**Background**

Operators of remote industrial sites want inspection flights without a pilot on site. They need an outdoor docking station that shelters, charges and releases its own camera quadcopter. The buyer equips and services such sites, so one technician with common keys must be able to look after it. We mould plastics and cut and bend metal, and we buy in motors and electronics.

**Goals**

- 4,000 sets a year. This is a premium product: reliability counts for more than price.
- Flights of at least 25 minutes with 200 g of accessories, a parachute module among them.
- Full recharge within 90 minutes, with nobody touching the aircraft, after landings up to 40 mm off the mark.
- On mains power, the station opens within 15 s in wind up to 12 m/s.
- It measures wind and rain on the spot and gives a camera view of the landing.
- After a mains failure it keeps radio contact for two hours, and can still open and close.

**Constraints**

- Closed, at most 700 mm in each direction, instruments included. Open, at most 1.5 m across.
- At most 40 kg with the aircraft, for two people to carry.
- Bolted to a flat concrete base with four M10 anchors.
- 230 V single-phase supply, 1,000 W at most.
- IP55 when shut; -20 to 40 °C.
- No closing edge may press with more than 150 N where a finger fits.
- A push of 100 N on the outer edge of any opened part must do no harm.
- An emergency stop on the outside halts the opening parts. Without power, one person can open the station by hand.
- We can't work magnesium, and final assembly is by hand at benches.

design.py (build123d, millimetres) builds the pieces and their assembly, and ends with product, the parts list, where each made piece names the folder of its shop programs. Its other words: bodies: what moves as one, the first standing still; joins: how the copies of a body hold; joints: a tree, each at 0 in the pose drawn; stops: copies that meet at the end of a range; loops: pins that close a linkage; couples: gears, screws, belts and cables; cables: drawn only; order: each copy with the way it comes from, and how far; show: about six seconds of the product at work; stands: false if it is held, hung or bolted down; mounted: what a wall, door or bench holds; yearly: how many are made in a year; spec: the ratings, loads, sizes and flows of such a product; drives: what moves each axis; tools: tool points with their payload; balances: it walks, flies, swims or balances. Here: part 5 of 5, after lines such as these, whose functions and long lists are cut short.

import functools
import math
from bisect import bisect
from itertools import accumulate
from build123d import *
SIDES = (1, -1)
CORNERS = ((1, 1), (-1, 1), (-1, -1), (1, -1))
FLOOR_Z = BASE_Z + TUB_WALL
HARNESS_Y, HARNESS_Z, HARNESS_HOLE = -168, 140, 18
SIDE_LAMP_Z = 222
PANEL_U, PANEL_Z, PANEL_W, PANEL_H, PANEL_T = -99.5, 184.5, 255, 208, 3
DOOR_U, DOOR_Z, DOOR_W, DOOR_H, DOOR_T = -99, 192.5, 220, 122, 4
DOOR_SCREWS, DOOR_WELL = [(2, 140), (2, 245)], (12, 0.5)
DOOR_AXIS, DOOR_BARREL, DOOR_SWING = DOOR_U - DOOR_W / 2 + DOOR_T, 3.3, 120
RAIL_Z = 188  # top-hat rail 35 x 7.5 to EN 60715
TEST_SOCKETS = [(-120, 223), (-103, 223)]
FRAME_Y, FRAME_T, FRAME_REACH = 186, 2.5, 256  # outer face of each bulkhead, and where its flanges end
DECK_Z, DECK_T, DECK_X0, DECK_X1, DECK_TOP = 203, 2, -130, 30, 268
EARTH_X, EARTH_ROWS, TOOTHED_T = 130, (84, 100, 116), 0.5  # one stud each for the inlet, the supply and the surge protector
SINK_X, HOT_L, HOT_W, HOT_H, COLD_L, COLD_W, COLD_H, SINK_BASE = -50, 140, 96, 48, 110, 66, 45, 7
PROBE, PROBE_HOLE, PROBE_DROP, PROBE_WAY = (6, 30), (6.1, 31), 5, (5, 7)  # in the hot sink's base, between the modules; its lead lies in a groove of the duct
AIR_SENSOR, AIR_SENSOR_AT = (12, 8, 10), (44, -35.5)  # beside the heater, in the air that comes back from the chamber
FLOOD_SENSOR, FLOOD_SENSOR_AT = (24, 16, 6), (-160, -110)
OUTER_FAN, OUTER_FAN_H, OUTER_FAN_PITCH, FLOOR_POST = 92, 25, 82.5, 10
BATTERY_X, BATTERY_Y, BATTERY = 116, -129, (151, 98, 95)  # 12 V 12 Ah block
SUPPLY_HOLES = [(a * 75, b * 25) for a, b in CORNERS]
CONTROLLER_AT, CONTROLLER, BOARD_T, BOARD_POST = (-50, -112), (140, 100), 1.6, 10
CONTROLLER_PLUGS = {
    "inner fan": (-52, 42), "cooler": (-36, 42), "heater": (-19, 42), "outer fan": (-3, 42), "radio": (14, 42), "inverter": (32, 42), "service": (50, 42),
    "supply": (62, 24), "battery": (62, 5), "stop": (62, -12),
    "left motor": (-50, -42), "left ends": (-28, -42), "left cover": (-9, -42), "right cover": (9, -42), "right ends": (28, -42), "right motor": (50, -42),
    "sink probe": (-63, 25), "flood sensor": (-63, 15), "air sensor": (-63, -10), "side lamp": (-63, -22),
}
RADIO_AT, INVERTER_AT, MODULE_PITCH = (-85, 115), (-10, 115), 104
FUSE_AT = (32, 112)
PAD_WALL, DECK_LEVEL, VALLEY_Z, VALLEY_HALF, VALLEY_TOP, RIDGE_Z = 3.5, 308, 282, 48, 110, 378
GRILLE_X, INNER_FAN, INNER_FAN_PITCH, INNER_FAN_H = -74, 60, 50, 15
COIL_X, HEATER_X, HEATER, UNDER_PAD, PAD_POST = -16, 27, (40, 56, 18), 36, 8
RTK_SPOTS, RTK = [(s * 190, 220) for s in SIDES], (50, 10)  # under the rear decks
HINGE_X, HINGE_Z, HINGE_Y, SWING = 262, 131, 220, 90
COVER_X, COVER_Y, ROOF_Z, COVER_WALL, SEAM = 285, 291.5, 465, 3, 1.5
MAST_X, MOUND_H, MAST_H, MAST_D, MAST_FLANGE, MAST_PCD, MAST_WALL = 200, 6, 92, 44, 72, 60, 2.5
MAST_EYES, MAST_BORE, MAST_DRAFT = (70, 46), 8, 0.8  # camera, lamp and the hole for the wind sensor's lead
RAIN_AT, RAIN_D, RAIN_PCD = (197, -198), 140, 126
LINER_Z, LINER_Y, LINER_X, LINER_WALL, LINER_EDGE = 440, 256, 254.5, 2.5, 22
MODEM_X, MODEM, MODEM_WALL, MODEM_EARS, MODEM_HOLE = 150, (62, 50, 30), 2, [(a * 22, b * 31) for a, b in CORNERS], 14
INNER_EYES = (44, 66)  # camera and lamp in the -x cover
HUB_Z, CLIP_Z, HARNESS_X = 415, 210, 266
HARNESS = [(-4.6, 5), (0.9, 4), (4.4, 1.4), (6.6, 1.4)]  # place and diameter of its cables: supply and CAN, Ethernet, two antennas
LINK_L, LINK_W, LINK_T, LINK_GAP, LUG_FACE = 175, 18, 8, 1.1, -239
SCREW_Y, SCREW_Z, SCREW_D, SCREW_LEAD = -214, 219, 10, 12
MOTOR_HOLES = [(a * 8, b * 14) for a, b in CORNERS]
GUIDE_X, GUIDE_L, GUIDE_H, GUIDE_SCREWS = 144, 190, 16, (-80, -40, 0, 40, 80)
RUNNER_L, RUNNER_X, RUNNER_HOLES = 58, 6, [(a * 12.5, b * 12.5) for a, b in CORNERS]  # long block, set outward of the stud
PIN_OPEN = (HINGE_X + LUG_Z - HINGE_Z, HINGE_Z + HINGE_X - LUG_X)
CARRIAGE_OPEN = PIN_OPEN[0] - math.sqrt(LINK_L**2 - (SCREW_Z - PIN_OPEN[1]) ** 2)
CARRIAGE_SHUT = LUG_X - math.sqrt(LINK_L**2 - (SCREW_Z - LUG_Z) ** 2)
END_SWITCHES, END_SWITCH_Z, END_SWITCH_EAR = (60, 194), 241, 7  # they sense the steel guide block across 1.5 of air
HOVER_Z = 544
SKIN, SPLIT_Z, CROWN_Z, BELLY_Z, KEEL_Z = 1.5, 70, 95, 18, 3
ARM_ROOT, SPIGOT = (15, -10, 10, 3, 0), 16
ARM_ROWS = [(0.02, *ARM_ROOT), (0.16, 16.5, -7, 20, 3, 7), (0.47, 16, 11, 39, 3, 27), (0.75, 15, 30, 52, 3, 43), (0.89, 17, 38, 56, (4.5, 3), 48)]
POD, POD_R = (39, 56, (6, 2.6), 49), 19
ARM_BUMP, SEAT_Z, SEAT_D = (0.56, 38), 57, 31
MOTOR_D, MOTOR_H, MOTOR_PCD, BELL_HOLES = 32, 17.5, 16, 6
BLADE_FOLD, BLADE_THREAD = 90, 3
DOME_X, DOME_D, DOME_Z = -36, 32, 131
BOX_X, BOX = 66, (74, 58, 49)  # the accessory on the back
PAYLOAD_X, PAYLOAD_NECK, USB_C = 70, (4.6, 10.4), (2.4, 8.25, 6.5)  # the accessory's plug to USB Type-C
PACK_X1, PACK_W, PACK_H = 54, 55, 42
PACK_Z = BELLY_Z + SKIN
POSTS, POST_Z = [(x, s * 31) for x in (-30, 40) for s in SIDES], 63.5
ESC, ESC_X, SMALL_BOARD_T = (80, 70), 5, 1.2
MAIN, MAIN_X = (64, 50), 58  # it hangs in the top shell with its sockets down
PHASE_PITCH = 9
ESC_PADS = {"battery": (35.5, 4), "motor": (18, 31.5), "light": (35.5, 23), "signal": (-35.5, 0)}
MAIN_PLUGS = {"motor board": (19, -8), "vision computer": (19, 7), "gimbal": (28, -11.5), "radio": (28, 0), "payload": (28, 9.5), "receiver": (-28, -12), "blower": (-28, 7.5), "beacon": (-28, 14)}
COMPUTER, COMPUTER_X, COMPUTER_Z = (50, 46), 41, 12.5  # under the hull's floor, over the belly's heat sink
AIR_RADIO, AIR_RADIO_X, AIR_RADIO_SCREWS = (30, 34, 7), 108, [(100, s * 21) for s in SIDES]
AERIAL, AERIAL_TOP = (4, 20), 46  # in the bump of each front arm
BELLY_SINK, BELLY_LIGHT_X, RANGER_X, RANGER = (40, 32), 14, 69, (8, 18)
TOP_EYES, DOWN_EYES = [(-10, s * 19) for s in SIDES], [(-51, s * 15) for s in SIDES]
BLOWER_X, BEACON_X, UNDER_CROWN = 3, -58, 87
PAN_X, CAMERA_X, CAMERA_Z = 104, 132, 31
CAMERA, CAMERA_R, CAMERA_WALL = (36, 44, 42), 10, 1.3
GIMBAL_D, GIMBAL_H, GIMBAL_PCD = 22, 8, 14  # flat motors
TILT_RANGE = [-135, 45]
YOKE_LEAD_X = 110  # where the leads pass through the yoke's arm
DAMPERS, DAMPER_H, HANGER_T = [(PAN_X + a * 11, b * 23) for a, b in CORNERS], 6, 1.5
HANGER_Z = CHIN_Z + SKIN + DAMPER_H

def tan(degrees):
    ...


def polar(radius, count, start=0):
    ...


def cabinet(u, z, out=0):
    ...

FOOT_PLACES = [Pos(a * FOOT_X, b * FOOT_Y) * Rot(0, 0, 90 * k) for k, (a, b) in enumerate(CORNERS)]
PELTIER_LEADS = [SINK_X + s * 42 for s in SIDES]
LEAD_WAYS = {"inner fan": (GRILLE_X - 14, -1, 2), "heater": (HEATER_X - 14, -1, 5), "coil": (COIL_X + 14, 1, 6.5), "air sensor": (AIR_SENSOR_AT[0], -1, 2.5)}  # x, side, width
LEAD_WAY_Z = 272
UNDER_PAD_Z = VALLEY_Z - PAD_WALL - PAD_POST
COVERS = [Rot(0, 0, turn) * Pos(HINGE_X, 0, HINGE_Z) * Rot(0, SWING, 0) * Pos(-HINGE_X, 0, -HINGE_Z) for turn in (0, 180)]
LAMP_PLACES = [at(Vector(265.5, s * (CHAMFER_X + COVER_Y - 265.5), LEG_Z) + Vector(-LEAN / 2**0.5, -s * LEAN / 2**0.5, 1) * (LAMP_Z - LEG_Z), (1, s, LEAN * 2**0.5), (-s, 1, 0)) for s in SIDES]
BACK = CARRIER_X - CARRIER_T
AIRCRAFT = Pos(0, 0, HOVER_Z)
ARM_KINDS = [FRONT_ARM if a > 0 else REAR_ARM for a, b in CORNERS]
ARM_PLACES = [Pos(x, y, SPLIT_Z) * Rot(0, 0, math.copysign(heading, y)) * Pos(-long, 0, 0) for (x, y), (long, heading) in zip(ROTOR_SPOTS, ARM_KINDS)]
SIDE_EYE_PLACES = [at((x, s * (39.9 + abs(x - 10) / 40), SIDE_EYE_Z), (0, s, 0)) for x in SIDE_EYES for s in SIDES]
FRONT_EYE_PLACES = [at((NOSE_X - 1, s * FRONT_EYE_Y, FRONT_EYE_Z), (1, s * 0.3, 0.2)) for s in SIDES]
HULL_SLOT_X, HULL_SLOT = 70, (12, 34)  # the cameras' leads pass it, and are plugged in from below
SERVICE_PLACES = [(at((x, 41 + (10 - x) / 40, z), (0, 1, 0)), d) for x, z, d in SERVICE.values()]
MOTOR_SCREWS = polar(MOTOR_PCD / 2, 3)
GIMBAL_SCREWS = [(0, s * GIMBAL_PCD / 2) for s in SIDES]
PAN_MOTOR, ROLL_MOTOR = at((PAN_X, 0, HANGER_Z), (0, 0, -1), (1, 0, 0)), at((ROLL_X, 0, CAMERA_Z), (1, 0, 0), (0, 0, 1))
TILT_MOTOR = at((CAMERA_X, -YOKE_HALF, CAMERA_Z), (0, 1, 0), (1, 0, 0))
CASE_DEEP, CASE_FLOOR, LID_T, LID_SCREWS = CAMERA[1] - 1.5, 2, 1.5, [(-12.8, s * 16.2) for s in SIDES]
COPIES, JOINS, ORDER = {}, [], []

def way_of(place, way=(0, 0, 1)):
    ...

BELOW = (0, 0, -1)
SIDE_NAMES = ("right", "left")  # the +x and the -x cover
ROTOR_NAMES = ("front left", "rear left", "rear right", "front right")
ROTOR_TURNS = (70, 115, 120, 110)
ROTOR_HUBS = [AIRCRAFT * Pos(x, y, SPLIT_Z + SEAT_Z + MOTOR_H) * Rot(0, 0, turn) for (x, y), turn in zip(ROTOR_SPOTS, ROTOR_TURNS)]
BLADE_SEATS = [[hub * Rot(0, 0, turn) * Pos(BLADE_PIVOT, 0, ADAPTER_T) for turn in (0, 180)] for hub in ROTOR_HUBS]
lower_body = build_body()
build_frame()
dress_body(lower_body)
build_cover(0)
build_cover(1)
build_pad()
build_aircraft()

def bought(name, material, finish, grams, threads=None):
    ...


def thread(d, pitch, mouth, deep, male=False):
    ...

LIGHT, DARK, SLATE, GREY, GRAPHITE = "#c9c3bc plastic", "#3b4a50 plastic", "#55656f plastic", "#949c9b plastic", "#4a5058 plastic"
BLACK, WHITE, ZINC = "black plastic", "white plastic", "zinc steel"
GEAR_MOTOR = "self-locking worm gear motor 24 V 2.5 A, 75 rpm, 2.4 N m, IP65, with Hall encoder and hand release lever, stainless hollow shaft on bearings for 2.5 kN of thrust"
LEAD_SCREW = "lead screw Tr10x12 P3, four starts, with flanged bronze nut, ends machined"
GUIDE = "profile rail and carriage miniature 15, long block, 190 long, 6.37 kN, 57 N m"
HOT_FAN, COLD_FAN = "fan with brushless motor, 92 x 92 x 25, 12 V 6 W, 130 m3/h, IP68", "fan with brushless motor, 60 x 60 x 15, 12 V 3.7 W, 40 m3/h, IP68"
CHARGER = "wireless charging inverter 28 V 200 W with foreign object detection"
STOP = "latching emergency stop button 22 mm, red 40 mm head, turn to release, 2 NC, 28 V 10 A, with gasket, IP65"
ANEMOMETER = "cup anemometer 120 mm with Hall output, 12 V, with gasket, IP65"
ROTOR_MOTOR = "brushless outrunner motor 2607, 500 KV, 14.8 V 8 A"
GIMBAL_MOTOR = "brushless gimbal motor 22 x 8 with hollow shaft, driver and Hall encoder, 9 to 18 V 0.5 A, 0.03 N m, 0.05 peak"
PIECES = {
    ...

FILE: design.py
    "Button screw M3x6": {"bought": "ISO7380 M3x6", "finish": "stainless steel"},
    "Button screw M3x8": {"bought": "ISO7380 M3x8", "finish": "stainless steel"},
    "Button screw M4x6": {"bought": "ISO7380 M4x6", "finish": "stainless steel"},
    "Button screw M4x8": {"bought": "ISO7380 M4x8", "finish": "stainless steel"},
    "Button screw M4x10": {"bought": "ISO7380 M4x10", "finish": "stainless steel"},
    "Button screw M4x12": {"bought": "ISO7380 M4x12", "finish": "stainless steel"},
    "Button screw M5x10": {"bought": "ISO7380 M5x10", "finish": "stainless steel"},
    "Button screw M5x12": {"bought": "ISO7380 M5x12", "finish": "stainless steel"},
    "Button screw M6x10": {"bought": "ISO7380 M6x10", "finish": "stainless steel"},
    "Button screw M6x14": {"bought": "ISO7380 M6x14", "finish": "stainless steel"},
    "Cap screw M1.6x4": {"bought": "ISO4762 M1.6x4", "finish": "stainless steel"},
    "Cap screw M2x6": {"bought": "ISO4762 M2x6", "finish": "stainless steel"},
    "Cap screw M2.5x8": {"bought": "ISO4762 M2.5x8", "finish": "stainless steel"},
    "Cap screw M3x8": {"bought": "ISO4762 M3x8", "finish": "stainless steel"},
    "Cap screw M3x10": {"bought": "ISO4762 M3x10", "finish": "stainless steel"},
    "Cap screw M4x16": {"bought": "ISO4762 M4x16", "finish": "stainless steel"},
    "Cap screw M4x30": {"bought": "ISO4762 M4x30", "finish": "stainless steel"},
    "Tapping screw 2.2x6.5": {"bought": "TAPPING 2.2x6.5", "finish": "stainless steel"},
    "Tapping screw 2.2x9.5": {"bought": "TAPPING 2.2x9.5", "finish": "stainless steel"},
    "Tapping screw 2.9x9.5": {"bought": "TAPPING 2.9x9.5", "finish": "stainless steel"},
    "Tapping screw 3.5x9.5": {"bought": "TAPPING 3.5x9.5", "finish": "stainless steel"},
    "Tapping screw 3.5x13": {"bought": "TAPPING 3.5x13", "finish": "stainless steel"},
    "Tapping screw 3.5x22": {"bought": "TAPPING 3.5x22", "finish": "stainless steel"},
    "Tapping screw 4.2x9.5": {"bought": "TAPPING 4.2x9.5", "finish": "stainless steel"},
    "Tapping screw 4.2x13": {"bought": "TAPPING 4.2x13", "finish": "stainless steel"},
    "Tapping screw 4.2x16": {"bought": "TAPPING 4.2x16", "finish": "stainless steel"},
    "Clinch nut M3": {"bought": "CLINCH M3"},
    "Clinch nut M4": {"bought": "CLINCH M4"},
    "Clinch nut M5": {"bought": "CLINCH M5"},
    "Clinch nut M6": {"bought": "CLINCH M6"},
    "Sunk screw M3x40": {"bought": "ISO10642 M3x40", "finish": "stainless steel"},
    "Mast ring": {"bought": "ORING 46x2"},
    "Washer M6": {"bought": "ISO7089 M6", "finish": "stainless steel"},
    "Insert M3": {"bought": "INSERT M3x4"},
    "Standoff M3x12": {"bought": "STANDOFF M3x12"},
    "Standoff M4x20": {"bought": "STANDOFF M4x20"},
    "Pin clip": {"bought": "DIN6799 7", "finish": "stainless steel"},
    "Cross pin": bought("slotted spring pin ISO 8752 2.5 x 12, heavy duty, stainless A2", "stainless spring steel 301", "stainless steel", 0.274),
    "Door pin": {"bought": "ISO2338 3x20"},
    "Tilt pin": {"bought": "ISO2338 3x6"},
    "Wave washer": bought("light wave spring washer 4.3 x 9 x 0.15, 1.1 high free, 10 N at 0.6", "stainless spring steel 301", "stainless steel", 0.06),
    "Aircraft foot": bought("self-adhesive nylon glide 10 x 3", "pa6", BLACK, 0.25),
    "Tilt bearing outer": {"bought": "BEARING 683"},
    "Tilt bearing inner": {"bought": "BEARING 683"},
    "Hatch screw": {"bought": "ISO7380 M3x6", "finish": "blackened steel"},
    "Blade screw": bought("shoulder screw 4 x 3.3, M3 with locking patch", "stainless steel", "blackened steel", 1.1, [thread(3, 0.5, (0, 0, -3.3), -BLADE_THREAD, True)]),
    "Blade shim": bought("PTFE washer 4.1 x 9 x 0.3", "ptfe", "white plastic", 0.03),
    "Bush 8x10": bought("flanged plain bush 8 x 10 x 10, flange 15, plastic", "filled pa6", "dark grey plastic", 0.55),
    "Bush 8x7.5": bought("flanged plain bush 8 x 10 x 7.5, flange 15, plastic", "filled pa6", "dark grey plastic", 0.45),
    "Frame grommet": bought("push-in grommet, EPDM, hole 25, bore 19, wall 2.5", "rubber EPDM", "black rubber", 2),
    "Harness grommet": bought("push-in sealing grommet, EPDM, hole 18, wall 3.5, pierced for cables of 5, 4 and twice 1.4", "rubber EPDM", "black rubber", 1.9),
    "Harness clip": bought("self-adhesive cable clamp 20 x 20 for four cables", "pa6", BLACK, 1.5),
    "Rim gasket": bought("self-adhesive EPDM foam tape 2.5 x 4, 2.1 m", "foam", "black foam", 3),
    "Cable bush": bought("nylon cable bush, hole 4, bore 2.8", "pa6", BLACK, 0.02),
    "Gear motor": bought(GEAR_MOTOR, "zinc and steel", ZINC, 520, [thread(4, 0.7, (*p, 0), -7) for p in MOTOR_HOLES]),
    "Gear motor shaft": bought(GEAR_MOTOR, "stainless steel", "stainless steel", 18),
    "Lead screw": bought(LEAD_SCREW, "stainless steel", "stainless steel", 90),
    "Lead nut": bought(LEAD_SCREW, "bronze", "bronze", 34),
    "Guide rail": bought(GUIDE, "stainless steel", "stainless steel", 198),
    "Guide block": bought(GUIDE, "stainless steel", "stainless steel", 92, [thread(3, 0.5, (*p, GUIDE_H), -4.5) for p in RUNNER_HOLES]),
    "End switch": bought("Hall end switch 5 to 30 V with bias magnet, IP67", "pbt", BLACK, 6),
    "Outer fan frame": bought(HOT_FAN, "pbt", BLACK, 60),
    "Outer fan rotor": bought(HOT_FAN, "pbt", BLACK, 40),
    "Inner fan frame": bought(COLD_FAN, "pbt", BLACK, 22),
    "Inner fan rotor": bought(COLD_FAN, "pbt", BLACK, 16),
    "Backup battery": bought("sealed lead-acid battery 12 V 12 Ah, 151 x 98 x 95", "abs", BLACK, 3600),
    "Battery protector": bought("plug-on battery protector 12 V with 15 A fuse and deep-discharge cut-out", "pa6", BLACK, 20),
    "Power supply": bought("enclosed power supply 100 to 240 V, 28 V 750 W, with fan, fuse and overload cut-out, 225 x 124 x 41", "aluminium", "aluminium", 1000, [thread(4, 0.7, (*p, 0), 6) for p in SUPPLY_HOLES]),
    "Peltier module": bought("Peltier module 40 x 40 x 4, 15 V 6 A, sealed", "ceramic", "white plastic", 25),
    "Sink probe": bought("temperature probe DS18B20 in a 6 x 30 sleeve, 3.3 V, -55 to 125 C, with lead", "stainless steel", "stainless steel", 3),
    "Air sensor": bought("temperature and humidity sensor SHT31 with membrane, I2C address 0x45, 3.3 V, IP67, self-adhesive", "pbt", BLACK, 1.5),
    "Flood sensor": bought("water sensor with two electrodes, 3.3 V, potted, self-adhesive", "pbt", BLACK, 4),
    "Radio module": bought("RTK base receiver for two antennas and radio link module for four, with Ethernet switch, 12 V 10 W", "aluminium", "black anodised", 210),
    "Coil inverter": bought(CHARGER, "aluminium", "aluminium", 240),
    "Inverter fuse": bought("in-line blade fuse holder with 10 A fuse, 32 V, self-adhesive", "pa6", BLACK, 10),
    "Charge coil": bought("wireless charging transmitter coil 50 mm, litz wire on ferrite, potted, 200 W", "ferrite", BLACK, 75),
    "Heater": bought("PTC air heater 28 V 100 W with 65 C thermostat and thermal fuse, sealed element, IP67", "aluminium and ceramic", "aluminium", 70),
    "DIN rail": bought("top-hat rail 35 x 7.5 EN 60715, 184 long", "steel", ZINC, 60),
    "Surge protector": bought("mains surge protector type 2, 275 V 20 kA, rail mounted", "pa6", WHITE, 210),
    "Surge breaker": bought("surge protector backup breaker 230 V 20 A, rail mounted", "pa6", WHITE, 160),
    "Mains switch": bought("two-pole mains switch and circuit breaker 230 V C10, rail mounted", "pa6", WHITE, 210),
    "Battery switch": bought("battery switch and circuit breaker 60 V DC 20 A, rail mounted", "pa6", WHITE, 150),
    "Service module": bought("rail-mounted control module with three push buttons, four lamps, USB-A and USB-C, 5 V", "pa6", BLACK, 60),
    "Network protector": bought("Ethernet surge protector 1 Gbit/s, rail mounted", "aluminium", "aluminium", 90),
    "Earth terminal": bought("ring terminal M4 for 2.5 mm2", "copper", "tin", 1),
    "Toothed washer M4": bought("toothed lock washer DIN 6797 A 4.3, pressed flat", "stainless spring steel 301", "stainless steel", 0.12),
    "Toothed washer M6": bought("toothed lock washer DIN 6797 A 6.4, pressed flat", "stainless spring steel 301", "stainless steel", 0.3),
    "Test socket": bought("insulated test socket 2 mm, 250 V", "pa6", BLACK, 2),
    "Mains inlet": bought("panel inlet M20, three poles, 250 V 16 A, IP67, with cap", "pa6", BLACK, 35, [thread(20, 1.5, (0, 0, 0), -24, True)]),
    "Network inlet": bought("panel socket M20, RJ45, IP67, with cap", "pa6", BLACK, 30, [thread(20, 1.5, (0, 0, 0), -24, True)]),
    "Inlet nut": bought("panel nut M20x1.5", "pa6", BLACK, 2, [thread(20, 1.5, (0, 0, 0), -5)]),
    "Stop body": bought(STOP, "pa6", BLACK, 14, [thread(22, 1.5, (0, 0, -0.5), -12.5, True)]),
    "Stop head": bought(STOP, "pa6", "red plastic", 14),
    "Stop nut": bought(STOP, "pa6", "grey plastic", 4, [thread(22, 1.5, (0, 0, 0), -6)]),
    "Stop contacts": bought(STOP, "pa6", "grey plastic", 28),
    "Cover hub": bought("sensor, lamp and camera hub with CAN, Ethernet, video encoder and USB host, eight sealed sockets, 12 V 5 W, self-adhesive", "pa6", BLACK, 40),
    "Status lamp": bought("LED module, multicolour, 12 V 0.5 W, potted", "pc", WHITE, 4),
    "Flood lamp": bought("white LED lamp 10 mm, 12 V 1 W, IP67", "aluminium", "clear", 3),
    "Dock camera": bought("wide-angle camera 16 mm barrel, 1080p, 12 V 1 W, IP67", "aluminium", BLACK, 9),
    "RTK antenna": bought("GNSS patch antenna 50 mm, multi-band, self-adhesive", "ceramic", WHITE, 45),
    "Link antenna": bought("2.4 and 5.8 GHz flat antenna, self-adhesive", "fr4", BLACK, 3),
    "Cellular modem": bought("4G modem dongle USB-C, 5 V 2 W", "pc", BLACK, 14),
    "Rain gauge": bought("piezo rain gauge 140 mm, 12 V, with gasket, IP67", "stainless steel", "stainless steel", 190),
    "Wind sensor": bought(ANEMOMETER, "asa", DARK, 35, [thread(3, 0.5, (0, s * 11, 0), 5) for s in SIDES]),
    "Wind cups": bought(ANEMOMETER, "asa", DARK, 14),
    "Motor base": bought(ROTOR_MOTOR, "aluminium", "black anodised", 7, [thread(2, 0.4, (*p, 0), 3) for p in MOTOR_SCREWS]),
    "Motor windings": bought(ROTOR_MOTOR, "copper on silicon steel", "copper", 20),
    "Motor bell": bought(ROTOR_MOTOR, "aluminium and steel", "black anodised", 18, [thread(2.5, 0.45, (0, s * BELL_HOLES, MOTOR_H), -3.5) for s in SIDES]),
    "Gimbal stator": bought(GIMBAL_MOTOR, "aluminium and copper", "black anodised", 6, [thread(1.6, 0.35, (*p, 0), 3) for p in GIMBAL_SCREWS]),
    "Gimbal rotor": bought(GIMBAL_MOTOR, "aluminium and steel", "black anodised", 5, [thread(1.6, 0.35, (*p, GIMBAL_H), -2.9) for p in GIMBAL_SCREWS]),
    "Damper": bought("gimbal damper ball 8 mm for 4 mm holes", "silicone", "black rubber", 0.3),
    "Camera": bought("camera module with wide, tele and thermal lenses, MIPI output, 5 V 3 W", "aluminium and glass", BLACK, 50),
    "Flight battery": bought("lithium-ion battery 4S 14.76 V 115 Wh with protection board and thermistor", "pc", GRAPHITE, 544),
    "Battery socket": bought("blade battery connector with screw flange and guide pins, 8 ways, 60 A", "pa6", BLACK, 6),
    "Parachute": bought("parachute module for aircraft to 2 kg, USB-C, 5 V 1 W", "pc", GRAPHITE, 150),
    "GNSS receiver": bought("RTK receiver with helical antenna and three-axis compass, 5 V 0.6 W", "fr4", BLACK, 18),
    "Air radio": bought("control and video link transceiver, 2.4 and 5.8 GHz, two antennas, USB and serial ports, 9 to 18 V 4 W", "aluminium", "aluminium", 14),
    "Air antenna": bought("2.4 and 5.8 GHz stub antenna 4 x 20 with coaxial lead", "pc", BLACK, 1.5),
    "Vision computer": bought("vision computer module with eleven MIPI camera ports, video encoder, 64 GB, USB and serial ports, 9 to 18 V 6 W, lacquered", "fr4", BLACK, 24),
    "Range sensor": bought("infrared range sensor, 3.3 V 0.1 W", "pc", BLACK, 1),
    "Payload socket": bought("sealed USB-C socket with lead, 5 V 1 A", "pa6", BLACK, 2),
    "Service port": bought("USB-C panel socket 12 mm with sealing cap", "pa6", BLACK, 2),
    "Link button": bought("sealed push button 6 mm, 3.3 V", "pa6", BLACK, 0.5),
    "Blower": bought("blower 30 x 30 x 7, 5 V 0.7 W", "pbt", BLACK, 6),
    "Receiver coil": bought("wireless charging receiver 48 mm with rectifier, 17 V 150 W", "ferrite", "copper", 55),
    "Thermal pad": bought("thermal gap pad 24 x 24 x 2", "silicone", "grey rubber", 3),
    "Vision camera": bought("fisheye vision camera 9 mm barrel, MIPI output, 3.3 V 0.2 W", "aluminium and glass", BLACK, 1.5),
    "Arm light": bought("LED lamp 6 mm, 3.3 V 0.2 W, with resistor", "pc", "clear", 0.3),
}

BODIES = {"station": []}
for piece, placed in COPIES.items():
    for number, (mover, _) in enumerate(placed):
        BODIES.setdefault(mover, []).append(f"{piece}-{number + 1}")


def joint(name, kind, on, place, axis, **more):
    return {"name": name, "type": kind, "on": on, "moves": name, "at": [round(v, 4) for v in place.position], "axis": way_of(place, axis), **more}


def drive(name, by, rated, peak, speed, **more):
    return {"joint": name, "by": by, "rated": rated, "peak": peak, "speed": speed, **more}


Z_AXIS, Y_AXIS = (0, 0, 1), (0, 1, 0)
LANDING = VALLEY_Z - HOVER_Z
STROKE = CARRIAGE_OPEN - CARRIAGE_SHUT
# Stowed, each rotor's first blade points along the cover's wall and the second, folded, toward the aircraft's middle line
STOW_TURNS, STOW_FOLDS = (180, 0, 0, 180), (-90, 90, -90, 90)
STOWED = {"aircraft": LANDING}
JOINTS = [joint("aircraft", "slide", "station", AIRCRAFT, Z_AXIS, range=[LANDING, 0], lifts_off=True, holds_by="load")]
DRIVEN, LOOPS, COUPLES, STOPS = [], [], [], [{"joint": "aircraft", "at": LANDING, "between": ["Aircraft foot-1", "Landing pad-1"]}]
for k, name in enumerate(ROTOR_NAMES):
    JOINTS.append(joint(f"{name} rotor", "hinge", "aircraft", ROTOR_HUBS[k], Z_AXIS))
    DRIVEN.append(drive(f"{name} rotor", [f"Motor windings-{k + 1}", f"Motor bell-{k + 1}"], 0.1, 0.15, 40000))
    STOWED |= {f"{name} rotor": STOW_TURNS[k] - ROTOR_TURNS[k], f"{name} blade 2": STOW_FOLDS[k]}
    for n, seat in enumerate(BLADE_SEATS[k]):
        wing = f"{('CW', 'CCW')[k % 2]} blade-{k // 2 * 2 + n + 1}"
        JOINTS.append(joint(f"{name} blade {n + 1}", "hinge", f"{name} rotor", seat, Z_AXIS, range=[-BLADE_FOLD, BLADE_FOLD], holds_by=[f"Wave washer-{2 * k + n + 1}", wing]))
        STOPS += [{"joint": f"{name} blade {n + 1}", "at": s * BLADE_FOLD, "between": [wing, f"Blade adapter-{k + 1}"]} for s in SIDES]
for k, (side, name) in enumerate(zip(SIDES, SIDE_NAMES)):
    outward, slider = (side, 0, 0), Pos(side * CARRIAGE_OPEN, SCREW_Y, SCREW_Z)
    JOINTS += [
        joint(f"{name} cover", "hinge", "station", Pos(side * HINGE_X, 0, HINGE_Z), (0, -side, 0), range=[0, SWING], after=STOWED),
        joint(f"{name} carriage", "slide", "station", slider, outward, range=[-STROKE, 0], after=STOWED),
        # The link has no range of its own; it swings the 29 degrees that its loop lets it
        joint(f"{name} link", "hinge", f"{name} carriage", Pos(side * CARRIAGE_OPEN, LUG_FACE - LINK_GAP - LINK_T / 2, SCREW_Z), Y_AXIS),
        joint(f"{name} screw", "hinge", "station", slider, outward),
    ]
    LOOPS.append({"between": [f"{name} link", f"{name} cover"], "at": [side * PIN_OPEN[0], LUG_FACE - LINK_GAP - LINK_T / 2, PIN_OPEN[1]], "axis": Y_AXIS})
    COUPLES.append({"follows": f"{name} screw", "drive": f"{name} carriage", "ratio": -360 / SCREW_LEAD, "between": [f"Lead screw-{k + 1}", f"Lead nut-{k + 1}"], "unit": True})
    STOPS.append({"joint": f"{name} cover", "at": 0, "between": [f"Hinge knuckle-{2 + k}", f"Hinge bracket-{2 + 2 * k}"]})
    # The link's lever grows from 63 open to 104 shut, so the controller sets the current limit by the encoder, and backs off when it is reached:
    # 1.9 A, 560 N in the screw and 35 N m, to lift; 0.5 A, 150 N and 15 N m over the last 40 degrees, which with the cover's weight
    # is 55 to 80 N at the seam and 110 N at the cheeks; 1.9 A again in the last degree, where no finger fits, to squeeze the seals
    # With the hatch off and the motor's release lever pulled, the steep screw runs backward and the cover swings by hand
    DRIVEN.append(drive(f"{name} cover", [f"Gear motor-{k + 1}", f"Gear motor shaft-{k + 1}"], 30, 35, 10, brake=True))
for k, (name, on, place, span) in enumerate((("gimbal pan", "aircraft", PAN_MOTOR, [-27, 27]), ("gimbal roll", "gimbal pan", ROLL_MOTOR, [-45, 45]), ("camera", "gimbal roll", TILT_MOTOR, TILT_RANGE))):
    JOINTS.append(joint(name, "hinge", on, AIRCRAFT * place, (0, 0, 1) if k == 1 else BELOW, range=span))
    DRIVEN.append(drive(name, [f"Gimbal stator-{k + 1}", f"Gimbal rotor-{k + 1}"], 0.03, 0.05, 100))
STOPS += [{"joint": "camera", "at": angle, "between": ["Camera lid-1", "Roll yoke-1"]} for angle in TILT_RANGE]
for name, rating in (("Outer fan", (0.008, 0.012, 27000)), ("Inner fan", (0.002, 0.003, 27000))):
    JOINTS.append(joint(name.lower(), "hinge", "station", COPIES[f"{name} rotor"][0][1], Z_AXIS))
    DRIVEN.append(drive(name.lower(), [f"{name} frame-1", f"{name} rotor-1"], *rating))
JOINTS += [joint("wind cups", "hinge", "right cover", COPIES["Wind cups"][0][1], Z_AXIS), joint("stop button", "slide", "station", COPIES["Stop head"][0][1], BELOW, range=[0, 5])]
UNSCREWED = {f"door screw {k + 1}": 3240 for k in range(len(DOOR_SCREWS))}
for (name, turns), (_, place) in zip(UNSCREWED.items(), COPIES["Cap screw M3x8"]):
    JOINTS.append(joint(name, "screw", "station", place, Z_AXIS, pitch=0.5, range=[0, turns], comes_out=True))

JOINTS.append(joint("cabinet door", "hinge", "station", cabinet(DOOR_AXIS, DOOR_Z, PANEL_T + DOOR_T), (0, -1, 0), range=[0, DOOR_SWING], after=UNSCREWED, holds_by="hand"))
STOPS += [{"joint": "cabinet door", "at": angle, "between": ["Cabinet door-1", "Cabinet panel-1"]} for angle in (0, DOOR_SWING)]

SPIN = {f"{name} rotor": (-1, 1)[k % 2] for k, name in enumerate(ROTOR_NAMES)}
SHUT = {f"{name} cover": SWING for name in SIDE_NAMES}


def spun(turns):
    return {rotor: way * 360 * turns + STOWED[rotor] for rotor, way in SPIN.items()}


SHOW = [
    {"move": {**spun(2), "camera": -90, "gimbal pan": 20, "gimbal roll": 20, "wind cups": 240}, "seconds": 1.2, "steady": True},
    {"move": {**spun(5), "aircraft": LANDING, "camera": 0, "gimbal pan": 0, "gimbal roll": 0, "wind cups": 600}, "seconds": 1.8},
    {"move": {k: v for k, v in STOWED.items() if "blade" in k}, "seconds": 0.7},
    {"move": {**SHUT, "wind cups": 1080, "outer fan": 1440, "inner fan": 1440}, "seconds": 2.3},
]

# Cables; each is given by the corners of its way

CABLES = []
BROWN, BLUE, EARTH, RED, SHEATH = "brown plastic", "blue plastic", "green plastic", "red plastic", "black rubber"


def cable(d, finish, *runs):
    """A cable along runs (body, place, corners), bent round each corner."""
    corners = [(body, (place * Pos(*spot)).position) for body, place, spots in runs for spot in spots]
    legs = [b - a for (_, a), (_, b) in zip(corners, corners[1:])]
    room = [leg.length / (1 + (0 < k < len(legs) - 1)) for k, leg in enumerate(legs)]
    through = [(*corners[0], legs[0])]
    for k, (body, here) in enumerate(corners[1:-1]):
        back = min(max(4 * d * tan(legs[k].get_angle(legs[k + 1]) / 2), d), room[k] * 0.98, room[k + 1] * 0.98)
        through += [(body, here - legs[k].normalized() * back, legs[k]), (body, here + legs[k + 1].normalized() * back, legs[k + 1])]
    through.append((*corners[-1], legs[-1]))
    CABLES.append({"d": d, "finish": finish, "through": [[body, [round(v, 2) for v in spot], [round(v, 3) for v in way.normalized()]] for body, spot, way in through]})


def lead(d, finish, *corners):
    cable(d, finish, ("station", Pos(), corners))


def pair(d, finishes, apart, *corners):
    """Two cores side by side."""
    spots = [Vector(c) for c in corners]
    for side, finish in zip(SIDES, finishes):
        shifts = [Vector(apart) * (side / 2) for _ in spots]
        for end, near in ((0, 1), (-1, -2)):
            way = (spots[end] - spots[near]).normalized()
            shifts[end] -= way * shifts[end].dot(way)
        lead(d, finish, *(tuple(spot + shift) for spot, shift in zip(spots, shifts)))


def plug(name, z, shift=0):
    """The last two corners of a cable that comes down on one of the controller's sockets."""
    x, y = (a + b for a, b in zip(CONTROLLER_AT, CONTROLLER_PLUGS[name]))
    return (x + shift, y, z), (x + shift, y, DECK_Z + DECK_T + BOARD_POST + BOARD_T)


def wire_station():
    low, high, inlet = RAIL_Z - 41, RAIL_Z + 41, 247.6  # terminals under and on the switchgear, and behind the inlets
    mains, direct = (BROWN, BLUE), (RED, SHEATH)
    pair(3, mains, (6, 0, -6), (184, inlet, 110), (184, 222, 110), (110, 222, 110), (110, 222, low))
    lug = lambda row, side: [(EARTH_X + side * out, FRAME_Y + 2.5, EARTH_ROWS[row]) for out in (34, 16)]
    lead(3, EARTH, (190, inlet, 114), (190, 212, 114), *lug(0, 1))
    lead(3, EARTH, (182, 198, low), (182, 198, 120), *lug(2, 1))
    lead(3, EARTH, *lug(1, -1)[::-1], (84, 212, 90), (60, 212, 90), (60, 160, 90), (-7.5, 160, 90))
    pair(3, mains, (0, 8, 0), (116, 218, high), (116, 218, 243), (143, 218, 243), (143, 218, high))
    pair(3, mains, (0, 8, 0), (141, 210, low), (141, 210, 133), (168, 210, 133), (168, 210, low))
    pair(3, mains, (6, 0, 5), (98, 208, high), (98, 208, 250), (95, 162, 250), (95, 162, 204), (60, 162, 165), (-7.5, 162, 165))
    for (u, z), finish in zip(TEST_SOCKETS, mains):
        lead(1.6, finish, (-u, 242, z + 4.5), (-u, 242, 241), (-u, 230, 241), (-u, 230, high))
    pair(3.5, direct, (0, 5, 5), (-7.5, 176, 140), (12, 176, 140), (45, 140, 150), (72, 100, 215), (72, -70, 245), *plug("supply", 245))
    (x, z), y = FUSE_AT, FRAME_Y - FRAME_T - 9
    lead(3, RED, (-7.5, y, z), (x - 15, y, z))
    lead(3, RED, (x + 15, y, z), (66, y, z), (66, 130, 150), (66, 130, 229), (20, 130, 229))
    lead(3, SHEATH, (-7.5, 160, 126), (24, 160, 126), (56, 130, 154), (56, 130, 222), (20, 130, 222))
    tabs = BATTERY_X + 10 - BATTERY[0] / 2
    lead(3, RED, (tabs, -119, 169.5), (tabs, -119, 185), (96, -100, 222), (96, 100, 222), (75, 150, 120), (63, 165, 99), (63, 205, 99), (69, 222, 120), (69, 222, low))
    lead(3, RED, (69, 205, high), (69, 205, 256), (-40, 222, 256), (-57, 205, 255), (-57, 160, 255), (84, 70, 255), (84, -107, 255), *plug("battery", 255, 2))
    lead(3, SHEATH, (tabs, -93, 169.5), (tabs, -93, 238), *plug("battery", 238, -2))
    lead(5, BLUE, (12, inlet, 109), (12, 222, 109), (26, 212, 128), (26, 212, low))
    lead(5, BLUE, (26, 200, high), (26, 200, 248), (-15, 208, 247), (-56, 210, 246), (-56, 160, 246), (-69, 112, 254), (-69, 105, 231))
    lead(3, SHEATH, (45, 226, high), (45, 226, 244), (-20, 232, 244), (-62, 216, 252), (-62, 168, 252), (-50, 156, 263), (78, 72, 263), (78, -66, 252), *plug("service", 250))
    lead(3, "yellow plastic", (-130, 224.6, 252), (-130, 208, 252), (-65, 208, 247), (-65, 170, 247), (-128, 150, 247), (-128, -100, 262), *plug("stop", 262))
    lead(3, SHEATH, (-118, 80, 222), (-136, 80, 222), (-136, -59, 245), (-56, -59, 245), *plug("radio", 245))
    lead(2.5, SHEATH, (20, 85, 228), (66, 85, 228), (66, -60, 236), *plug("inverter", 240))
    # What hangs under the pad has a loop in its lead, so that the pad lifts 250 before anything is unplugged
    way = lambda name, start: [(LEAD_WAYS[name][0], LEAD_WAYS[name][1] * y, z) for y, z in ((start, LEAD_WAY_Z), (70, LEAD_WAY_Z), (172, 300))]
    pair(2.5, direct, (3, 0, 0), *way("coil", 20.7), (-30, 172, 330), (-30, 96, 280), (-30, 96, DECK_Z + DECK_T + 34))
    x = LEAD_WAYS["heater"][0]
    pair(2, direct, (2.2, 0, 0), (x, -16, UNDER_PAD_Z - 3), *way("heater", 16), (-30, -172, 325), *plug("heater", 275))
    x = LEAD_WAYS["inner fan"][0]
    lead(2, SHEATH, (x, -INNER_FAN / 2, 268), (x, -37, 268), *way("inner fan", 44), (-102, -172, 335), *plug("inner fan", 280))
    for (x, y), side in zip(RTK_SPOTS, SIDES):
        z, port = DECK_LEVEL - PAD_WALL - RTK[1] / 2 - 1, RADIO_AT[0] + side * 27
        lead(2, "grey plastic", (x - side * RTK[0] / 2, y, z), (side * 100, y, z), (-side * 10, 200, 330), (side * 100, 150, 325), (port, 150, 290), (port, 150, 231))
    lead(2, SHEATH, (SINK_X, -OUTER_FAN / 2, 70), (SINK_X, -74, 70), (34, -72, 150), (34, -72, 232), (-30, -58, 232), *plug("outer fan", 234))
    for x, finish, shift in zip(PELTIER_LEADS, direct, (-2, 2)):
        lead(1.6, finish, (x, -20, 206), (x, -59, 206), (x, -59, 228), *plug("cooler", 230, shift))
    lead(1.6, RED, (-58, 12, 206), (-42, 12, 206))
    lead(2, SHEATH, (238.8, 0, SIDE_LAMP_Z), (215, 0, SIDE_LAMP_Z), (60, -140, 270), *plug("side lamp", 270))
    z = DECK_Z - PROBE_DROP
    lead(3, SHEATH, (SINK_X, -HOT_W / 2, z), (SINK_X, -87, z), (DECK_X0 - 18, -87, z), (DECK_X0 - 18, -87, 240), *plug("sink probe", 240))
    x, y = AIR_SENSOR_AT
    lead(2.5, SHEATH, (x, y - AIR_SENSOR[1] / 2, LEAD_WAY_Z), (x, -70, LEAD_WAY_Z), (x, -122, 240), *plug("air sensor", 240))
    lead(2, SHEATH, (*FLOOD_SENSOR_AT, FLOOR_Z + FLOOD_SENSOR[2]), (*FLOOD_SENSOR_AT, 234), *plug("flood sensor", 234))
    for side, name in zip(SIDES, SIDE_NAMES):
        climb = 42 if side > 0 else -142
        lead(4, SHEATH, (side * 26, SCREW_Y, 119), (side * 26, SCREW_Y, 100), (side * 4, SCREW_Y + 4, 85), (side * 4, -166, 85), (side * 12, -166, 180), (climb, -166, 186), (climb, -166, 242), *plug(f"{name} motor", 242))
        for k, x in enumerate(END_SWITCHES):
            lead(2, SHEATH, (side * x, -194, END_SWITCH_Z + 4.5), (side * x, -200, 262 + side * k), (side * (166 + 8 * k), -200, 262), (side * (166 + 8 * k), -172, 262), *plug(f"{name} ends", 254 + 3 * k, 4 * k - 2))


def wire_cover(k):
    side, place, name = SIDES[k], COVERS[k], SIDE_NAMES[k]
    body, y, hub, top = f"{name} cover", side * HARNESS_Y, BACK - 16, LINER_Z + LINER_WALL
    inside = lambda *corners: (body, place, corners)
    wall = lambda shift: [(side * x, HARNESS_Y + side * shift, z) for x, z in ((215, 200), (215, HARNESS_Z), (256, HARNESS_Z))]
    rise = lambda shift: [(HARNESS_X, y + shift, 182), (HARNESS_X, y + shift, HUB_Z - side * shift * 2), (HARNESS_X, side * -35, HUB_Z - side * shift * 2)]
    (power_at, power_d), (data_at, data_d), *aerials = HARNESS
    radio = lambda port, z: [(RADIO_AT[0] + side * 27, port, 231), (RADIO_AT[0] + side * 27, port, z), (side * 180, port - 15, z), (side * 180, 30, z - 32), (side * 200, -120, z - 32)]
    cable(power_d, SHEATH, ("station", Pos(), [*plug(f"{name} cover", 250)[::-1], (side * 200, -150, 250), *wall(power_at)]), inside(*rise(power_at)))
    cable(data_d, BLUE, ("station", Pos(), radio(84, 268) + wall(data_at)), inside(*rise(data_at)))
    for s, lamp, (shift, d) in zip(SIDES, LAMP_PLACES, aerials):
        cable(2, SHEATH, inside((hub, s * 30, HUB_Z - 9), (248, s * 30, HUB_Z - 9), (250, s * 252, 400)), (body, place * lamp, [(0, 18, -18), (0, 18, -5.8)]))
        climb = [(HARNESS_X, y + shift, 182), (HARNESS_X, y + shift, 385 + s * 3), (235, s * 120, 385 + s * 3), (209, s * 120, HUB_Z)]
        cable(d, "grey plastic", ("station", Pos(), radio(118 + s * 5, 274 + s) + wall(shift)), inside(*climb, (209, s * 120, top + 6), (184, s * 155, top + 2), (175, s * 155, top + 0.8)))
    if k:
        # The liner's leads have a loop, and are plugged before it slides in
        loop = lambda off: [(hub, off, HUB_Z), (244, off, HUB_Z), (244, off - 110, HUB_Z + off), (222, off - 110, HUB_Z + off), (222, off - 20, HUB_Z), (210, off, HUB_Z + 12)]
        for x, z, off in ((INNER_EYES[0], 445.5, -14), (INNER_EYES[1], 440.5, -8)):
            cable(2, SHEATH, inside(*loop(off), (210, off, 455), (x + 30, off, 455), (x, 0, 455), (x, 0, z)))
        cable(2, SHEATH, inside(*loop(0), (210, 0, 450), (MODEM_X + 24, 0, 450), (MODEM_X + 24, 0, 435), (MODEM_X + 15, 0, 435)))
    else:
        foot = ROOF_Z + MOUND_H
        for (x, z), off in zip(((MAST_X - 7.5, foot + MAST_EYES[0]), (MAST_X - 12.5, foot + MAST_EYES[1])), (15, 12)):
            cable(2, SHEATH, inside((hub, off, HUB_Z), (210, off, HUB_Z), (210, off, 452), (MAST_X, off, 462), (MAST_X, off, 485), (MAST_X + 6, off - 12, z), (x, 0, z)))
        cable(2, SHEATH, inside((hub, 9, HUB_Z), (210, 9, HUB_Z), (210, 9, 452), (MAST_X, 9, 462), (MAST_X, 9, 485), (MAST_X + 10, -6, 520), (MAST_X, 0, foot + MAST_H - 12), (MAST_X, 0, foot + MAST_H)))
        cable(3, SHEATH, inside((hub, -14, HUB_Z - 4), (238, -14, HUB_Z - 4), (215, -180, HUB_Z), (*RAIN_AT, 432), (*RAIN_AT, ROOF_Z - 8)))


def wire_aircraft():
    within = lambda *corners, body="aircraft": (body, AIRCRAFT, corners)
    board, under, fore, aft = POST_Z + SMALL_BOARD_T, UNDER_CROWN - SMALL_BOARD_T, COMPUTER_X + COMPUTER[0] / 2, COMPUTER_X - COMPUTER[0] / 2
    row, radio_z = COMPUTER_Z - 2.6, UNDER_CROWN - AIR_RADIO[2]
    down = lambda y, z: [(HULL_SLOT_X + 3, y, z), (HULL_SLOT_X + 3, y, row), (fore, y, row)]  # through the slot, into the vision computer
    up = lambda name, z, off=0: [(MAIN_X + MAIN_PLUGS[name][0], off - MAIN_PLUGS[name][1], high) for high in (z, under)]  # into the flight board
    tray_loop = lambda s, y, z: [(30, s * 26, z + 5), (30, s * 33.5, z + 2), (-2, s * 33.5, z), (-2, s * 27, z), (10, s * y, row), (aft, s * y, row)]
    for s, finish in zip(SIDES, (RED, SHEATH)):
        x, y = ESC_X + ESC_PADS["battery"][0], s * ESC_PADS["battery"][1]
        cable(2.4, finish, within((PACK_X1 + 3, y, PACK_Z + 14), (PACK_X1 + 3, y, 74), (x, y, 74), (x, y, board)))
        coil = [(COIL_X, s * 24, 9), (COIL_X, s * 33, 9), (COIL_X - 6, s * 26, 15.4), (COIL_X - 20, s * 19, 15.4), (COIL_X - 20, s * 9, 15.4)]
        cable(1.6, finish, within(*coil, (HULL_SLOT_X - 2, s * 9, 15.4), (HULL_SLOT_X - 2, s * 9, 30), (PACK_X1 + 6, s * 9, 30)))
        x, y = ESC_X + ESC_PADS["signal"][0], s * 0.8
        cable(1.4, finish, within((x, y, board), (x, y, 72), (66, 18 + y, 71), (66, 9 + y, 71), (10, 9 + y, 73), (10, 17 + y, 76), *up("motor board", 77, y)))
    for (a, b), place, (long, _) in zip(CORNERS, ARM_PLACES, ARM_KINDS):
        rise = lambda pad, high, off=0: [(ESC_X + a * ESC_PADS[pad][0] + off, b * ESC_PADS[pad][1], z) for z in (board, board + high)]
        bore = lambda side: [(-SPIGOT - 3, side * 8, 1.5), (3, side * 8, 0), *((share * long, side * 8, (low + high) / 2) for share, _, low, high, *_ in ARM_ROWS[1:4])]
        for phase, (v, u) in enumerate(polar(0.8, 3, 90), -1):
            level = [(x, y + v, z + u) for x, y, z in (*bore(a * b), (long - 24, a * b * 7.5, 44.5))]
            upward = [(long - 8.5 - u, v, z) for z in (45 + u, SEAT_Z + 3.6)]
            cable(1.3, SHEATH, within(*rise("motor", 9, phase * PHASE_PITCH)), ("aircraft", AIRCRAFT * place, level + upward))
        cable(1, RED, within(*rise("light", 8)), ("aircraft", AIRCRAFT * place, [*bore(-a * b), (long - 8, -a * b * 8, 49), (long + 4, 0, 50), (long + 4, 0, POD[0] + 4)]))
        if a > 0:
            loop = [(AIR_RADIO_X - 10, b * 12, z) for z in (radio_z, 76)] + [(24, b * 12, 76), (24, b * 19, 74), (58, b * 19, 74)]
            cable(1.1, "grey plastic", within(*loop), ("aircraft", AIRCRAFT * place, [*bore(-b * 0.7)[:4], (ARM_BUMP[0] * long - 8, 0, 30), (ARM_BUMP[0] * long - AERIAL[0] / 2, 0, 30)]))
    for k, eye in enumerate(SIDE_EYE_PLACES):
        x, y, z = (eye * Pos(0, 0, -5)).position
        s = math.copysign(1, y)
        cable(1, SHEATH, within((x, y, z), (x, s * 31, z), (x + 2, s * 35.5, 38 + k // 2 * 3), (60, s * 35.5, 38 + k // 2 * 3), *down(s * (13 + k // 2 * 1.5), 38)))
    for (place, d), deep, y in zip(SERVICE_PLACES, (8, 7), (9, 11)):
        x, flank, z = (place * Pos(0, 0, -deep)).position
        cable(1, SHEATH, within((x, flank, z), (x, 29.5, z), (x + 8, 29.5, y + 33), (30, 36, y + 35), (60, 36, y + 35), *down(y, 46)))
    for s, eye in zip(SIDES, FRONT_EYE_PLACES):
        x, y, z = (eye * Pos(0, 0, -5)).position
        cable(1, SHEATH, within((x, y, z), (x - 8, y - s * 2, z), (88, s * 18, 77), *down(s * 5, 75)))
        cable(1, SHEATH, within((*TOP_EYES[s < 0], CROWN_Z - 5), (*TOP_EYES[s < 0], 78), (40, s * 22, 78), *down(s * 7, 74)))
        cable(1, SHEATH, within((*DOWN_EYES[s < 0], KEEL_Z + 5), (*DOWN_EYES[s < 0], 17), (-38, s * 25, 17), *tray_loop(s, 14, 11)))
    cable(1, RED, within((BELLY_LIGHT_X, 0, KEEL_Z + 4), (BELLY_LIGHT_X - 1, 0, 14), (BELLY_LIGHT_X - 1, -25, 14), *tray_loop(-1, 11, 8.5)))
    cable(1, SHEATH, within((RANGER_X, -10.5, 6.5), (RANGER_X, -23, 6.5), (48, -25, 7), (48, -33, 11), (73, -29, 11), (73, -11, row), (fore, -11, row)))
    for name, (x, y, z), d in (("receiver", (DOME_X, 0, UNDER_CROWN - 1.5), 1.4), ("beacon", (BEACON_X, 0, CROWN_Z - 4.5), 1), ("blower", (BLOWER_X + 11, 0, UNDER_CROWN - 7), 1)):
        cable(d, SHEATH, within((x, y, z), (x, y, 75), *up(name, 75)))
    cable(1.4, SHEATH, within((PAYLOAD_X, -9, 90), (PAYLOAD_X, -30, 90), (PAYLOAD_X, -30, 78), *up("payload", 78)))
    cable(1.4, SHEATH, within((AIR_RADIO_X - 12, -3, radio_z), (AIR_RADIO_X - 12, -3, 75), *up("radio", 75)))
    cable(1.4, SHEATH, within((AIR_RADIO_X - 12, 3, radio_z), (AIR_RADIO_X - 12, 3, 75.5), (84, 4, 75), *down(2.5, 72)))
    cable(1.4, SHEATH, within(*up("vision computer", 76)[::-1], *down(-2.5, 66)))
    hollow = HANGER_Z + HANGER_T
    runs = [
        within((PAN_X, 0, 78), (PAN_X, 0, hollow)),
        within((PAN_X, 0, 56), (93.5, 0, 56), (93.5, -14, 51), (85.3, -13, 44), (84, -9, CAMERA_Z + 4), (82.5, 0, CAMERA_Z), body="gimbal pan"),
        within((105, 0, CAMERA_Z), (105, -21, CAMERA_Z), (YOKE_LEAD_X, -27, CAMERA_Z), (YOKE_LEAD_X, -37, CAMERA_Z), (CAMERA_X, -37, CAMERA_Z), body="gimbal roll"),
        within((CAMERA_X, CASE_FLOOR + 0.6 - CAMERA[1] / 2, CAMERA_Z), body="camera"),
    ]
    starts = [[*up("gimbal", 78)[::-1], (30, 6, 78), (30, 0, 78)], [*down(0, 77)[::-1]]]  # supply and control, and video
    for s, d, start in zip(SIDES, (1.2, 0.8), starts):
        cable(d, SHEATH, within(*start), *((body, place * Pos(s * 0.4, s * 0.4, s * -0.4), corners) for body, place, corners in runs))


wire_station()
wire_cover(0)
wire_cover(1)
wire_aircraft()

product = {
    "name": "Drone docking station with quadcopter",
    "yearly": 4000,
    "pieces": PIECES,
    "bodies": BODIES,
    "joins": JOINS,
    "joints": JOINTS,
    "stops": STOPS,
    "loops": LOOPS,
    "couples": COUPLES,
    "drives": DRIVEN,
    "tools": [{"on": "Top shell-1", "at": [BOX_X, 0, HOVER_Z + CROWN_Z], "payload_kg": 0.2}],
    "balances": True,  # only the aircraft does; the station is anchored
    "stands": False,
    "mounted": [f"Base bracket-{k + 1}" for k in range(len(FOOT_PLACES))],
    # Station rails
    #   230 V 4.5 A: inlet -> mains switch -> power supply; surge protector behind its own breaker; three earth studs on the rear bulkhead, and the site's own lead under it
    #   28 V 27 A: power supply -> controller board (16 A, fused there branch by branch) and, through a 10 A fuse, coil inverter (7 A)
    #   12 V 4 A: the controller board's 13.7 V converter behind a 3 A fuse, or the backup battery through its protector, its switch and a 10 A fuse; 3.3 V 2 A from it
    #   Drive rail, 28 V or the battery, 3.8 A: through a 5 A fuse and the stop button's closed contacts (yellow cable), so the button cuts both covers
    # Station loads
    #   Gear motors and their encoders: one DRV8870 each, whose limit the processor sets and whose shunt it reads, six-core cable to the sockets "left motor" and "right motor"; their worms brake
    #   End switches: pulled-up inputs, sockets "left ends" and "right ends"; the encoder counts the last of the stroke from them
    #   Peltier modules in series, 5.6 A on an 8 A fuse, and heater, 3.6 A on a 5 A fuse: one MOSFET each, sockets "cooler" and "heater"; the fans, 12 V 0.5 and 0.3 A, likewise
    #   Sink probe, air sensor and flood sensor: a socket of its own size each; cooler and heater follow the air sensor, and the cooler is cut when the probe reads 85 C or falls silent
    #   The lamp in the +x wall: a MOSFET, socket "side lamp"
    #   Lamps, cameras, modem, wind and rain gauge: the hub in their cover, on 12 V and CAN from the controller and on Ethernet (blue) from the radio module
    #   Antennas: one grey coaxial cable each to the radio module, which also takes the site's Ethernet and the socket "radio"; the two RTK antennas lie still under the pad
    #   Charge coil: coil inverter, enabled from the socket "inverter"; service module: 12 V and CAN from the socket "service"
    # Aircraft rails
    #   14.8 V 33 A: flight battery -> socket -> motor board, and on through the ten-way cable to the flight board (1.7 A); the receiver coil charges it
    #   5 V 2 A and 3.3 V 2 A: converters on the flight board
    # Aircraft loads
    #   Rotor motors, 8 A, sensorless: one three-phase bridge each on the motor board, three soldered cores through the arm; arm lights beside them
    #   Gimbal motors, 0.5 A, with their own drivers and encoders, and camera: two cables through the hollow shafts, supply with control and video, whose taps to the motors aren't drawn
    #   Air radio, 4 W, and vision computer, 6 W: 14.8 V and a serial port each from the flight board, USB between them, and a coaxial cable to the antenna in each front arm
    #   The camera's video, ten vision cameras, range sensor, belly light, service port and link button: one socket each on the vision computer
    #   Receiver with compass, blower, beacon and the parachute's USB-C socket: one socket each on the flight board
    "cables": CABLES,
    "order": ORDER,
    "show": SHOW,
    # Rain that falls through the open pad's vents stays in the air box, and drains through the duct and the floor
    # The cooler, about 35 W, serves only the chamber, where charging leaves 20 to 25 W; the outer fan takes the 70 W of supply, inverter and radio away
    "spec": {"grams": 35855, "volts": 230, "watts": 1000, "ip": 55, "hot": {"Heater-1": 65}},
}
